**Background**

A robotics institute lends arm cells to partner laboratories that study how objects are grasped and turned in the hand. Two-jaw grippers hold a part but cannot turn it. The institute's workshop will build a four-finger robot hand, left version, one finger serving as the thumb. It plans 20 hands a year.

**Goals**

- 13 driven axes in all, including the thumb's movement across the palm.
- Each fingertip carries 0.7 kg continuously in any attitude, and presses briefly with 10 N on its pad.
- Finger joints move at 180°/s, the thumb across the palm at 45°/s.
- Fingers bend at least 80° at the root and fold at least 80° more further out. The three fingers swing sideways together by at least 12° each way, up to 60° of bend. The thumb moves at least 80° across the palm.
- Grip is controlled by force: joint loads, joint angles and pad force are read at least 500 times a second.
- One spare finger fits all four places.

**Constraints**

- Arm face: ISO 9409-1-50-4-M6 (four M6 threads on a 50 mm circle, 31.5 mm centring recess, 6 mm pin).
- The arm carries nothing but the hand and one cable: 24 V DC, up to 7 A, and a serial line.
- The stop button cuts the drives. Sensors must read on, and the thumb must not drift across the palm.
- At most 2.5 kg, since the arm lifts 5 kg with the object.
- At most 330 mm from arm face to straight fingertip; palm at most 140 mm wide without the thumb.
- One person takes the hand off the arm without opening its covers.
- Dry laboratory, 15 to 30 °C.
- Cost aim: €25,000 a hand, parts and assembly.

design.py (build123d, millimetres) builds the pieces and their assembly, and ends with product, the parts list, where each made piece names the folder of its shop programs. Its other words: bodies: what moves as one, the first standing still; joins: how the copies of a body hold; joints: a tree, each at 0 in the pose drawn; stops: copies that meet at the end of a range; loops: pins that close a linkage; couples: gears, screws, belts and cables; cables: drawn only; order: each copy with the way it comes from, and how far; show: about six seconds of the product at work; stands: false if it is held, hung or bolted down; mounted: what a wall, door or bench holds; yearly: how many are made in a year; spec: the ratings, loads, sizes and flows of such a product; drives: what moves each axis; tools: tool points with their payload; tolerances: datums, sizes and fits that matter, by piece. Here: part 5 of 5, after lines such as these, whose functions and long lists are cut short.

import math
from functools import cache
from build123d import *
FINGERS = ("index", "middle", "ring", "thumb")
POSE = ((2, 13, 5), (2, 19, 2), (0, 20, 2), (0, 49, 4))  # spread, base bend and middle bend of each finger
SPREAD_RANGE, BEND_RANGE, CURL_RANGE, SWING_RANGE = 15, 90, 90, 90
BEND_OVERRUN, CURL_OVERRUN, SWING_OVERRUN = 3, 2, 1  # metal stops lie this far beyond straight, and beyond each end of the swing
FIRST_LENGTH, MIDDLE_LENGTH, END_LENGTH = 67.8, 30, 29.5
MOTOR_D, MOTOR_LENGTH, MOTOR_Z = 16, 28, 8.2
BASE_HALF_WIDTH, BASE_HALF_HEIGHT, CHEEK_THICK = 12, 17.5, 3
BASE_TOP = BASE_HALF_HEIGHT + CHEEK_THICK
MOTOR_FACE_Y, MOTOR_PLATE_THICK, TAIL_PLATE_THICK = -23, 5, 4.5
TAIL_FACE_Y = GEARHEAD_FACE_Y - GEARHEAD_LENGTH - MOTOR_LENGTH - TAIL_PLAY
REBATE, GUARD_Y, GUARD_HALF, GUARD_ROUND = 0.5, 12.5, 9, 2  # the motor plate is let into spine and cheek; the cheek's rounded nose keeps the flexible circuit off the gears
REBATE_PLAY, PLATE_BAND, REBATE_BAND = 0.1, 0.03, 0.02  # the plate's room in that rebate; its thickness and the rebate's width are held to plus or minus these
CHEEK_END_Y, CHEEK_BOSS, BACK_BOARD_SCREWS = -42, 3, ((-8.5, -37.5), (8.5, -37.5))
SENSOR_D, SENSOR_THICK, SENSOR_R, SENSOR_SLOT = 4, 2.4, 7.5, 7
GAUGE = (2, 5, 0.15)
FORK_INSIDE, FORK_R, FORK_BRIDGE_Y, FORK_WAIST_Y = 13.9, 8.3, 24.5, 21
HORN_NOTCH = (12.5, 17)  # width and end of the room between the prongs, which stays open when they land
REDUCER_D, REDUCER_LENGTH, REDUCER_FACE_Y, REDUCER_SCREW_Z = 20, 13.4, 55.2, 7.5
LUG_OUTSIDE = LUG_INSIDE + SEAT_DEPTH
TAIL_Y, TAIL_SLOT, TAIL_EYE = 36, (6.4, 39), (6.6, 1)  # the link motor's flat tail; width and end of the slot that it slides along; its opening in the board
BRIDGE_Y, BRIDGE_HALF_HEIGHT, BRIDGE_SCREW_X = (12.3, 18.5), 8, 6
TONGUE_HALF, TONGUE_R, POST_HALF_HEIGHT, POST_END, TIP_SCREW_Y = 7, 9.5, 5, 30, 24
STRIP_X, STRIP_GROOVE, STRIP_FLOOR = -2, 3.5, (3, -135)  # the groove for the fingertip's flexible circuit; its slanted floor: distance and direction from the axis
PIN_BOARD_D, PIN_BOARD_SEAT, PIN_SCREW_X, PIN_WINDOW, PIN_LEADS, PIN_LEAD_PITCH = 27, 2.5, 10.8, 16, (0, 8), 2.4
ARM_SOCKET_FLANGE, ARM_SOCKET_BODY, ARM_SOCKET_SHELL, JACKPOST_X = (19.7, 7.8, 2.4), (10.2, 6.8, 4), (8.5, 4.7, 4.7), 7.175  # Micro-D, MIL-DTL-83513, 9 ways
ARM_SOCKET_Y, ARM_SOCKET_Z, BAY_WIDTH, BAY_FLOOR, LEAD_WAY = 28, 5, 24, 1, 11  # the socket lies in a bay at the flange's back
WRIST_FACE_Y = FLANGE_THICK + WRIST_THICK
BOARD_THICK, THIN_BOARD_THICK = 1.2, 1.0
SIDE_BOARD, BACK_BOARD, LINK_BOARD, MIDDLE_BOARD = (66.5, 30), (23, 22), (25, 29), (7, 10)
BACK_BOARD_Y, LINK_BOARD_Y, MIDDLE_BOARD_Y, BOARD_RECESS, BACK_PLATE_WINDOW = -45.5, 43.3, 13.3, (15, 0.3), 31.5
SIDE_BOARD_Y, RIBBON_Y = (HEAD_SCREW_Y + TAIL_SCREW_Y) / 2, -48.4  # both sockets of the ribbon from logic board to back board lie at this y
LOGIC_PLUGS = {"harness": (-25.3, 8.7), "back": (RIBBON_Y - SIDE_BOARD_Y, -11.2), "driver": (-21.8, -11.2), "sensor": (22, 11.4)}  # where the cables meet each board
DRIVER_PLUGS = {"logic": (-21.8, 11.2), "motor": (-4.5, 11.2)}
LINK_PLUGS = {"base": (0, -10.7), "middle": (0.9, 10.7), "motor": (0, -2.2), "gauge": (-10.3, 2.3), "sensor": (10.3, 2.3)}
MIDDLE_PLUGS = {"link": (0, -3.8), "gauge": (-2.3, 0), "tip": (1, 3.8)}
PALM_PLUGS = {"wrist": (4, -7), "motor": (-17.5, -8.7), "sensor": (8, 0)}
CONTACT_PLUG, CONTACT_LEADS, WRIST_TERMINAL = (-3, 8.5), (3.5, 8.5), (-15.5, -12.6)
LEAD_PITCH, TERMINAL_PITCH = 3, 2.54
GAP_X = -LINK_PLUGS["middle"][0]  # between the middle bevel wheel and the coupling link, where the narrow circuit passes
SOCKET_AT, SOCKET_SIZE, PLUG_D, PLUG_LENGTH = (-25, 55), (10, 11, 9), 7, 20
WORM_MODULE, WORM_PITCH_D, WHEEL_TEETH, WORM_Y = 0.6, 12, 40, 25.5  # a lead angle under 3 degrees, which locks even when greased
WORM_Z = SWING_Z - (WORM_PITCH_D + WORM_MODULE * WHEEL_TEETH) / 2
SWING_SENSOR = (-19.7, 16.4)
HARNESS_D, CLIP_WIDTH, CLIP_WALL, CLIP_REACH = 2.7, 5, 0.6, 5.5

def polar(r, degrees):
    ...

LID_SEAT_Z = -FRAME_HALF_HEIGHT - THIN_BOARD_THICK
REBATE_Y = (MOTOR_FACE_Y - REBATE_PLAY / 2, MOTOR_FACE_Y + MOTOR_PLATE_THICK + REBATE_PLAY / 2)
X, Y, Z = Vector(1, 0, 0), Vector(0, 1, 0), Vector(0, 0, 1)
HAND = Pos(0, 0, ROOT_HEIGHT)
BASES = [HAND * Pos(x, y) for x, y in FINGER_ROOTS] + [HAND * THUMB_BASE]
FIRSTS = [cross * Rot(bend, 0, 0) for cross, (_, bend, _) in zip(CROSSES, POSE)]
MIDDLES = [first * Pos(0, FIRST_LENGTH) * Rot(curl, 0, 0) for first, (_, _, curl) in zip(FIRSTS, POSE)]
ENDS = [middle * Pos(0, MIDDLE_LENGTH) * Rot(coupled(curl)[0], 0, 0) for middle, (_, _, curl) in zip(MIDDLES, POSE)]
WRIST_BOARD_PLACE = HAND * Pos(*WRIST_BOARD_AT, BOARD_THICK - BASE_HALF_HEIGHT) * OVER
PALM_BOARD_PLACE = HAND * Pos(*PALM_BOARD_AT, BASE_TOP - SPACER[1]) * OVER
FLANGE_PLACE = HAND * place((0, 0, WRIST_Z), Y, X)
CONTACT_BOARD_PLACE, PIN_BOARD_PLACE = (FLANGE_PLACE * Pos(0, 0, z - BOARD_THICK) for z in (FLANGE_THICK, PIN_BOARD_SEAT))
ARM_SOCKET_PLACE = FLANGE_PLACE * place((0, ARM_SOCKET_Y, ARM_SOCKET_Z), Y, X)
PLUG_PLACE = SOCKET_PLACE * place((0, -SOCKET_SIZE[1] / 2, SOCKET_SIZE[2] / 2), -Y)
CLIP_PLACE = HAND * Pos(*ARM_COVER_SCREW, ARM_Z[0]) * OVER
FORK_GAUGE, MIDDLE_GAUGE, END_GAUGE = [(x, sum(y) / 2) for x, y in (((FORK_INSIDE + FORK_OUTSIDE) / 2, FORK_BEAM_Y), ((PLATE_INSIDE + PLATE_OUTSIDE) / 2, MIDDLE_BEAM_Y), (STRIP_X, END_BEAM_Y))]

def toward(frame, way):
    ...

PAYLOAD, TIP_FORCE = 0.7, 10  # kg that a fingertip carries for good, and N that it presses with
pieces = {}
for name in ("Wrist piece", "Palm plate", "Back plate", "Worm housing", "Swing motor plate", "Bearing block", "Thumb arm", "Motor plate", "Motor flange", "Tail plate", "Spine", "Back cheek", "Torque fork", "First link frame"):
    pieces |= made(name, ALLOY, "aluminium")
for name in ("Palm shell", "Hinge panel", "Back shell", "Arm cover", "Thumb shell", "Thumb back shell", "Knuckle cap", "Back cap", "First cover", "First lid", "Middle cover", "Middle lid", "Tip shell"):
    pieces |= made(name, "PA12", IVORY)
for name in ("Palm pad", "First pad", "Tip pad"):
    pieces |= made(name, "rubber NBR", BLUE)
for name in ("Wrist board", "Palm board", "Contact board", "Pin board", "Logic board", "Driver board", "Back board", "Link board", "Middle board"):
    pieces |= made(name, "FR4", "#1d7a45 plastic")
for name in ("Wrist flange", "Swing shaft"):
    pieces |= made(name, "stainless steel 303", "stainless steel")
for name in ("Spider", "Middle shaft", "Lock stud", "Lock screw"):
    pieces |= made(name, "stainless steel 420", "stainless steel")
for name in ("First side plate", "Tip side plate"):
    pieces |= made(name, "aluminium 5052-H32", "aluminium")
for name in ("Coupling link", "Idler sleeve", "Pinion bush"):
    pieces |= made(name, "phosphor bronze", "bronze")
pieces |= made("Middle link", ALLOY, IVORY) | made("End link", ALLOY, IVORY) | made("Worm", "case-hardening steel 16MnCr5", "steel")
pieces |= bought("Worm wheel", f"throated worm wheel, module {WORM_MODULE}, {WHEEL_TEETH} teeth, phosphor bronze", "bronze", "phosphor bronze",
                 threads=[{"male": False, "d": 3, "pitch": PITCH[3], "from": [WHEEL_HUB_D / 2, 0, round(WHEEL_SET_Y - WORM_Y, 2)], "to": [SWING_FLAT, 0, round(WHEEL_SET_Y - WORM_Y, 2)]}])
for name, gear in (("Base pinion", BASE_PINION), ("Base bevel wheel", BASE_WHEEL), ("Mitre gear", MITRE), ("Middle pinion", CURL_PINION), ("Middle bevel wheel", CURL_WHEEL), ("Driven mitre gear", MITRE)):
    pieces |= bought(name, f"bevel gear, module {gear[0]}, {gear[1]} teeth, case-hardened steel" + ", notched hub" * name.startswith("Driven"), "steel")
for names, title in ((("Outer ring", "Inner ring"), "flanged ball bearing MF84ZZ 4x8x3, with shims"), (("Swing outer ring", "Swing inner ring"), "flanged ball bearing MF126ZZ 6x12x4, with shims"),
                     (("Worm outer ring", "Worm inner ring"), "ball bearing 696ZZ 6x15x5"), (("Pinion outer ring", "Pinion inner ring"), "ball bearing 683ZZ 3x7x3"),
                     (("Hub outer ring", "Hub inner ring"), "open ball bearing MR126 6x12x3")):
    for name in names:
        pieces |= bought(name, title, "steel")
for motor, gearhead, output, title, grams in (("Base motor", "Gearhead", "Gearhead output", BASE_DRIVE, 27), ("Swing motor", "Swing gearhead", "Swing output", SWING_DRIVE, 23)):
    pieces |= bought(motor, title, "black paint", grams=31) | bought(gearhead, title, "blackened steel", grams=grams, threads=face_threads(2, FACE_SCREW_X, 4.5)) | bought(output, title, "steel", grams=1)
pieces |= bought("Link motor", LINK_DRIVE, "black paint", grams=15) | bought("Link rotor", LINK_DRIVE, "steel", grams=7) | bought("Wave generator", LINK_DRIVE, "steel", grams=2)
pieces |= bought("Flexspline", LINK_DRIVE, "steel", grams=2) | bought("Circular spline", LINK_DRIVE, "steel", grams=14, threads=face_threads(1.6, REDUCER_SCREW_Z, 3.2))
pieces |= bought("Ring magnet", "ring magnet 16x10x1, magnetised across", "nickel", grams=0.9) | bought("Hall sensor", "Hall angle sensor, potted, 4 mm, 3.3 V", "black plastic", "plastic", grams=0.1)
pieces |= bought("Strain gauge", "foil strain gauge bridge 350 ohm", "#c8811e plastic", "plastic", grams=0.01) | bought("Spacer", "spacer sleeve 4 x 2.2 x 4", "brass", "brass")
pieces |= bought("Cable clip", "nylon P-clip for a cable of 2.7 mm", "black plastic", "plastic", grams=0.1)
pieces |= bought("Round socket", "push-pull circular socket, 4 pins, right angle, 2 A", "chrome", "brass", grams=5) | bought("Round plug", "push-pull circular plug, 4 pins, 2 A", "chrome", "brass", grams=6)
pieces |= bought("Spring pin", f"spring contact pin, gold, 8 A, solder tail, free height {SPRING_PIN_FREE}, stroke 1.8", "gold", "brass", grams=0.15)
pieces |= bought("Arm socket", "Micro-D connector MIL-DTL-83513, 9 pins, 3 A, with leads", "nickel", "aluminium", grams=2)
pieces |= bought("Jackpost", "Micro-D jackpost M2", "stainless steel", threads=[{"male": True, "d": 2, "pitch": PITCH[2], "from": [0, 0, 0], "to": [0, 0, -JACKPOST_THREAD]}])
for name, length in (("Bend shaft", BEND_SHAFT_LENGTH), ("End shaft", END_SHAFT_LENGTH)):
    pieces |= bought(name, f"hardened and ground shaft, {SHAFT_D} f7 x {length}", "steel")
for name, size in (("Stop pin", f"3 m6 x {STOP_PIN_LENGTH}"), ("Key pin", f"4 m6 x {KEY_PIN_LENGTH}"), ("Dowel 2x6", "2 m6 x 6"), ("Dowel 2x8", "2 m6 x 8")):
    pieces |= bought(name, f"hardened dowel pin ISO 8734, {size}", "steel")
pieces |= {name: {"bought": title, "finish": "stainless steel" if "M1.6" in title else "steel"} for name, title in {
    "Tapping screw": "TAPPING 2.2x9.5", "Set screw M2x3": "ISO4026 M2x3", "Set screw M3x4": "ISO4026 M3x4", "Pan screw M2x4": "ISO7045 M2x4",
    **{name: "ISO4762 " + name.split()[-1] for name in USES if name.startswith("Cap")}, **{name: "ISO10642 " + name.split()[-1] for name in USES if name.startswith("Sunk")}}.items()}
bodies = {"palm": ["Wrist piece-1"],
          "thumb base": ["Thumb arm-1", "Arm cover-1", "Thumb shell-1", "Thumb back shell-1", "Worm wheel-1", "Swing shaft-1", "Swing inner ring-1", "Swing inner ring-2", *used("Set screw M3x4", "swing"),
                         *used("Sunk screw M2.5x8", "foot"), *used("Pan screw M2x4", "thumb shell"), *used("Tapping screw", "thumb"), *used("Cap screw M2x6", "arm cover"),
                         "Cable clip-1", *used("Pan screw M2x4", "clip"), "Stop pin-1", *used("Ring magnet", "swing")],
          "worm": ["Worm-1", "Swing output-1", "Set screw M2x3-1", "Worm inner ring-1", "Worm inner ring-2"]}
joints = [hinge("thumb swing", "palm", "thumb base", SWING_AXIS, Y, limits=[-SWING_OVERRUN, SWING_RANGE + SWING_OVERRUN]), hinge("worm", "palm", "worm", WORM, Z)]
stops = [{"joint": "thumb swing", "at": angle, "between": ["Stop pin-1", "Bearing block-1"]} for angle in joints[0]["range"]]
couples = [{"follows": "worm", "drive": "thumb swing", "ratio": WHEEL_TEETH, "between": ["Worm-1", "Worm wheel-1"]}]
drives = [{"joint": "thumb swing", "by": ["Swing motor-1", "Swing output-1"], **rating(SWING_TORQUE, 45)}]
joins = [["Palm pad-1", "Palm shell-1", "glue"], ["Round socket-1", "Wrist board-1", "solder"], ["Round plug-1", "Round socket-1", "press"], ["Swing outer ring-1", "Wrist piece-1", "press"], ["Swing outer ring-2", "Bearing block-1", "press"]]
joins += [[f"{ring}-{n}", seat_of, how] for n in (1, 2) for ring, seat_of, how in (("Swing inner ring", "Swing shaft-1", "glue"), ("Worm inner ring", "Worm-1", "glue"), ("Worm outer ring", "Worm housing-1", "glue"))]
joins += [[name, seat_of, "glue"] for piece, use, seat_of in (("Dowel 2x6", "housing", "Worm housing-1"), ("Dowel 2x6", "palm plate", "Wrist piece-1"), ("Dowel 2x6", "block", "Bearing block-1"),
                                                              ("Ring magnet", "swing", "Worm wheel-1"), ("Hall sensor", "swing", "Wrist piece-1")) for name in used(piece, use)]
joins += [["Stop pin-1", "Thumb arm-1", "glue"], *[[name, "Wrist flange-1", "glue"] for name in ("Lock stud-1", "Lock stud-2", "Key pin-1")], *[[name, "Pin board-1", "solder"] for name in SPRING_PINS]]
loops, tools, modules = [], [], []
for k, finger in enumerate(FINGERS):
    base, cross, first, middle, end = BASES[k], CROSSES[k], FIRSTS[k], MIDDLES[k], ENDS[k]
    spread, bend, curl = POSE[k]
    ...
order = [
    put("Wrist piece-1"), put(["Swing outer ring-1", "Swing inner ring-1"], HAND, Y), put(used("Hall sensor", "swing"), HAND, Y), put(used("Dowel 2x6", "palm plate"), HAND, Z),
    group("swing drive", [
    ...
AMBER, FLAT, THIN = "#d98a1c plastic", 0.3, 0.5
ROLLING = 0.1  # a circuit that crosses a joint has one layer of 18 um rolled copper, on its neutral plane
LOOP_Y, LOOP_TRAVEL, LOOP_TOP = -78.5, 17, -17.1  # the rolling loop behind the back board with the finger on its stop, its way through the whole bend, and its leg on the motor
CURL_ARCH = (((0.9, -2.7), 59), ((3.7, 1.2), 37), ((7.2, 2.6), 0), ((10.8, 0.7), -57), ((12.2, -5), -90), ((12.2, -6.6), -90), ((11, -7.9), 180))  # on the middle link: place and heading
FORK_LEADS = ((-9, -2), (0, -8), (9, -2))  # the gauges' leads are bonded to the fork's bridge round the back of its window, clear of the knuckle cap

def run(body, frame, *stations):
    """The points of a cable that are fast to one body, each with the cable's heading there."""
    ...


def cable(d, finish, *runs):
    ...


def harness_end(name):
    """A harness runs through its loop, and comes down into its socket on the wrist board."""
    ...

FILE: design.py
cables = [
    *[cable(1, colour + " plastic", run("palm", ARM_SOCKET_PLACE, ((x, 0, -ARM_SOCKET_BODY[2]), -Z)), run("palm", FLANGE_PLACE, ((x, PIN_LEADS[1] + 4, ARM_SOCKET_Z + 0.7), -Y)),
            run("palm", PIN_BOARD_PLACE, ((x, PIN_LEADS[1], BOARD_THICK), -Z))) for x, colour in ((PIN_LEAD_PITCH, "red"), (0, "black"), (-PIN_LEAD_PITCH, "yellow"))],
    cable(2.5, "black rubber", run("palm", PLUG_PLACE, ((0, 0, PLUG_LENGTH), Z)), run("palm", HAND, ((-17, 22, -20), (1, -0.1, 0.3)), ((-4, 19.5, -9), (0.6, -0.5, 0.7))), run("palm", CONTACT_BOARD_PLACE, ((*CONTACT_PLUG, BOARD_THICK), -Z))),
    *[cable(1.5, colour, run("palm", WRIST_BOARD_PLACE, ((WRIST_TERMINAL[0] - way * TERMINAL_PITCH / 2, WRIST_TERMINAL[1] - 3, BOARD_THICK + 3), -Y)), run("palm", HAND, ((10 + way, 21 - way, -14), (-0.6, -0.3, 1))),
            run("palm", CONTACT_BOARD_PLACE, ((CONTACT_LEADS[0], CONTACT_LEADS[1] + way * LEAD_PITCH / 2, BOARD_THICK), -Z))) for way, colour in ((-1, "red plastic"), (1, "black plastic"))],
    cable(HARNESS_D, "red plastic", run("palm", PALM_BOARD_PLACE, ((*PALM_PLUGS["wrist"], BOARD_THICK + 4.3), Z)), harness_end("palm")),
    cable(THIN, "yellow plastic", run("palm", HAND, ((SWING_SENSOR[0] + SENSOR_D / 2, WRIST_FACE_Y - 1, SWING_SENSOR[1]), X), ((-13, 17.5, 17), (0.6, 1, 0)), ((-2, 35, 16), (0.5, 1, -0.3)), ((8, 45, 9), (1, 0.5, -0.3)), ((16, 49.5, 8), X)),
          run("palm", PALM_BOARD_PLACE, ((*PALM_PLUGS["sensor"], BOARD_THICK + 4.3), -Z))),
    cable(FLAT, AMBER, run("palm", HAND, ((45, WORM_Y + MOTOR_D / 2, WORM_Z), (0, 0.5, 1))), run("palm", PALM_BOARD_PLACE, ((PALM_PLUGS["motor"][0], PALM_PLUGS["motor"][1] - 3, BOARD_THICK + 1), Y)))]

for k, finger in enumerate(FINGERS):
    base, first, middle, end = BASES[k], FIRSTS[k], MIDDLES[k], ENDS[k]
    carrier, link, middle_link = "thumb base" if finger == "thumb" else "palm", f"{finger} first link", f"{finger} middle link"
    on_link, on_middle, out, edge = LID_SEAT_Z - 1, -BRIDGE_HALF_HEIGHT - THIN_BOARD_THICK - 0.2, BASE_HALF_WIDTH + BOARD_THICK + 1, SIDE_BOARD[1] / 2
    under, over = -BASE_TOP - 0.4, -BASE_TOP - CHEEK_BOSS - BOARD_THICK - 1
    loop, turn = LOOP_Y + LOOP_TRAVEL * (POSE[k][1] + BEND_OVERRUN) / (BEND_RANGE + BEND_OVERRUN), (LOOP_TOP - over) / 2
    along = lambda plug: SIDE_BOARD_Y + plug[0]
    side_plug = lambda name: (-math.copysign(LINK_BOARD[0] / 2, LINK_PLUGS[name][0]), LINK_BOARD_Y + LINK_PLUGS[name][1], on_link)
    land = lambda name: (-MIDDLE_PLUGS[name][0], MIDDLE_BOARD_Y + MIDDLE_PLUGS[name][1], on_middle)
    foil = lambda side, way: (side * FORK_GAUGE[0], FORK_GAUGE[1] + GAUGE[1] / 2, way * (FORK_R + 0.4))
    cables += [
        cable(ROLLING, AMBER, run(link, first, ((0, LINK_BOARD_Y - LINK_BOARD[1] / 2, on_link), (0, -1, -0.3)), ((0, 26, -14.6), (0, -1, -0.75)), ((0, 20.8, -18.3), (0, -1, -0.75)), ((0, HORN_NOTCH[1], -19.5), -Y)),
              run(carrier, base, ((0, GUARD_Y - 0.4, under + 0.7), (0, -1, -0.9)), ((0, GUARD_Y - 2.5, under), -Y), ((0, CHEEK_END_Y, under), -Y), ((0, CHEEK_END_Y - 12, LOOP_TOP), -Y), ((0, loop + turn, LOOP_TOP), -Y),
                  ((0, loop, LOOP_TOP - turn), -Z), ((0, loop + turn, over), Y), ((0, BACK_BOARD_Y - BACK_BOARD[1] / 2, over), Y))),
        cable(ROLLING, AMBER, run(link, first, ((GAP_X, LINK_BOARD_Y + LINK_BOARD[1] / 2, on_link), Y), ((GAP_X, FIRST_LENGTH - 5.6, -11.8), (0, *polar(1, 34))), ((GAP_X, FIRST_LENGTH - 2.3, -8.5), (0, *polar(1, 56)))),
              run(middle_link, middle, *[((GAP_X, *at), (0, *polar(1, heading))) for at, heading in CURL_ARCH], ((GAP_X, land("link")[1], 0.1 - BRIDGE_HALF_HEIGHT), -Y))),
        cable(ROLLING, AMBER, run(middle_link, middle, (land("tip"), Y), ((STRIP_X, BRIDGE_Y[1] + 0.8, on_middle + 0.3), (0, 1, 0.6)), ((STRIP_X, BRIDGE_Y[1] + 1.8, -4.5), Z), ((STRIP_X, BRIDGE_Y[1] + 4.8, -0.2), Y)),
              run(f"{finger} end link", end, ((STRIP_X, -2.7, -1.8), (0, 1, -1)), ((STRIP_X, 0.2, -4.7), (0, 1, -1)), ((STRIP_X, 2.5, -POST_HALF_HEIGHT - 0.4), Y),
                  ((STRIP_X, END_GAUGE[1] - GAUGE[1] / 2, -POST_HALF_HEIGHT - 0.3), Y))),
        cable(THIN, "red plastic", run(middle_link, middle, ((MIDDLE_GAUGE[0] - 0.5, MIDDLE_GAUGE[1] + 2, -BRIDGE_HALF_HEIGHT - 0.45), -X), ((4.5, BRIDGE_Y[0] - 1, on_middle), (-1, 0.2, 0)), (land("gauge"), (-0.5, 1, 0)))),
        cable(FLAT, AMBER, run(link, first, ((0, TAIL_Y, -REDUCER_D / 2), -Z), ((0, TAIL_Y, LID_SEAT_Z), -Z), ((0, TAIL_Y + 1.3, on_link), Y))),
        cable(THIN, "yellow plastic", run(link, first, ((-LUG_OUTSIDE - 0.3, FIRST_LENGTH - SENSOR_R, -1), (0, -0.5, -1)), ((-LUG_OUTSIDE - 0.45, 57.8, -8), (0, -0.2, -1)), ((-12.9, 56, -10.5), (-0.3, -1, -0.3)),
                                          ((-12.95, 51.5, -11.8), (0, -1, -0.3)), ((-13.3, 48, on_link), -Y), (side_plug("sensor"), X))),
        cable(THIN, "red plastic", run(link, first, (foil(1, -1), Y), ((13.2, 24, -11.8), (0, 1, -0.6)), ((13.1, 30, on_link), Y), ((13.3, 43, on_link), Y), (side_plug("gauge"), -X))),
        *[cable(THIN, "red plastic", run(link, first, (foil(side, way), -X * side), ((side * (FORK_INSIDE - 0.6), FORK_WAIST_Y, way * (FORK_R - 1)), -Z * way), ((side * (FORK_INSIDE - 0.8), FORK_WAIST_Y + 0.5, 0), -Z * way),
                                         *[((x, FORK_BRIDGE_Y - 0.3, z), X) for x, z in FORK_LEADS if side < 0], ((FORK_INSIDE - 0.6, FORK_WAIST_Y, 1 - FORK_R), -Z), (foil(1, -1), X))) for side, way in ((1, 1), (-1, 1), (-1, -1))],
        cable(FLAT, AMBER, run(carrier, base, ((BASE_HALF_WIDTH - 1, RIBBON_Y, -edge), -Z), ((BASE_HALF_WIDTH + 1.4, RIBBON_Y, -BASE_TOP), -Z), ((BACK_BOARD[0] / 2, RIBBON_Y, -BASE_TOP - 2), -X))),
        cable(FLAT, AMBER, run(carrier, base, ((out, along(LOGIC_PLUGS["driver"]), -edge), -Z), ((out - 4, along(LOGIC_PLUGS["driver"]), -edge - 1.6), -X), ((4 - out, along(DRIVER_PLUGS["logic"]), -edge - 1.6), -X),
                               ((-out, along(DRIVER_PLUGS["logic"]), -edge), Z)))]
    for side in (-1, 1):
        cables += [
            cable(FLAT, AMBER, run(carrier, base, ((-MOTOR_D / 2 - 0.2, TAIL_FACE_Y + 3, side * MOTOR_Z), Y), ((-9.5, along(DRIVER_PLUGS["motor"]) - 2, side * 13), (0, 0.5, side)),
                                   ((-BASE_HALF_WIDTH - 0.6, along(DRIVER_PLUGS["motor"]), side * (edge + 1.5)), -X), ((-out, along(DRIVER_PLUGS["motor"]), side * edge), Z * -side))),
            cable(THIN, "yellow plastic", run(carrier, base, ((0, -SENSOR_R - SENSOR_D / 2, side * 18.7), -Y), ((1, -14.5, side * 17), (1, -0.5, 0)), ((11, -16.3, side * 16.8), X), ((13, -20.5, side * 16.3), -Y),
                                              ((11, along(LOGIC_PLUGS["sensor"]) + 2, side * 16.5), (-0.3, -1, 0)), ((10.5, along(LOGIC_PLUGS["sensor"]), side * (edge - 0.5)), Z * -side)))]
    way = run(carrier, base, *[((out + 0.5, y, LOGIC_PLUGS["harness"][1]), -Y) for y in (along(LOGIC_PLUGS["harness"]) - 3.5, SIDE_BOARD_Y - SIDE_BOARD[0] / 2)])
    if finger == "thumb":
        way += run(carrier, HAND, ((-55, 35.5, -4), (0.5, 0.4, 1))) + run(carrier, CLIP_PLACE, *[((x, -CLIP_REACH, HARNESS_D / 2 + CLIP_WALL), -X) for x in (CLIP_WIDTH / 2, -CLIP_WIDTH / 2)])
    cables += [cable(HARNESS_D, ("red", "yellow", "green", "blue")[k] + " plastic", way, harness_end(finger))]


def posed(swing, **fingers):
    return {"thumb swing": swing, **{f"{finger} {axis}": angle - drawn for finger, angles in fingers.items() for axis, angle, drawn in zip(("spread", "bend", "curl"), angles, POSE[FINGERS.index(finger)])}}


# The rebates in spine and back cheek set the large bevels' distance from their pinions
tolerances = {"Motor plate": {"datums": [[0, MOTOR_FACE_Y, BASE_HALF_HEIGHT]], "features": [{"at": [0, MOTOR_FACE_Y + MOTOR_PLATE_THICK, BASE_HALF_HEIGHT], "place": PLATE_BAND}]},
              **{name: {"datums": [[0, REBATE_Y[0], REBATE / 2]], "features": [{"at": [0, REBATE_Y[1], REBATE / 2], "place": REBATE_BAND}]} for name in ("Spine", "Back cheek")}}

product = {
    "name": "Four-finger robot hand", "yearly": 20, "pieces": pieces, "bodies": bodies, "joins": joins, "joints": joints, "stops": stops, "loops": loops, "couples": couples, "drives": drives, "tools": tools,
    "cables": cables, "order": order, "tolerances": tolerances, "stands": False, "mounted": ["Wrist flange-1"],
    "show": [{"move": posed(0, index=(12, 0, 0), middle=(0, 0, 0), ring=(-12, 0, 0), thumb=(0, 5, 0)), "seconds": 1.2},
             {"move": posed(80, index=(4, 10, 10), middle=(0, 10, 10), ring=(-4, 10, 10), thumb=(0, 8, 10)), "seconds": 1.2},
             {"move": posed(80, index=(0, 39, 25), middle=(0, 45, 35), ring=(0, 50, 45), thumb=(0, 20, 20)), "seconds": 1.2},
             {"move": posed(10, index=(0, 65, 75), middle=(0, 65, 75), ring=(0, 65, 75), thumb=(0, 15, 40)), "seconds": 1.4},
             {"move": posed(0, **dict(zip(FINGERS, POSE))), "seconds": 1.2}],
    "spec": {"grams": 2200, "volts": 24, "mates": [["Wrist flange-1", "PCD 50"]],
             "loads": [{"on": tool["on"], "newtons": TIP_FORCE, "way": toward(end, -Z), "at": tool["at"]} for tool, end in zip(tools, ENDS)]}}
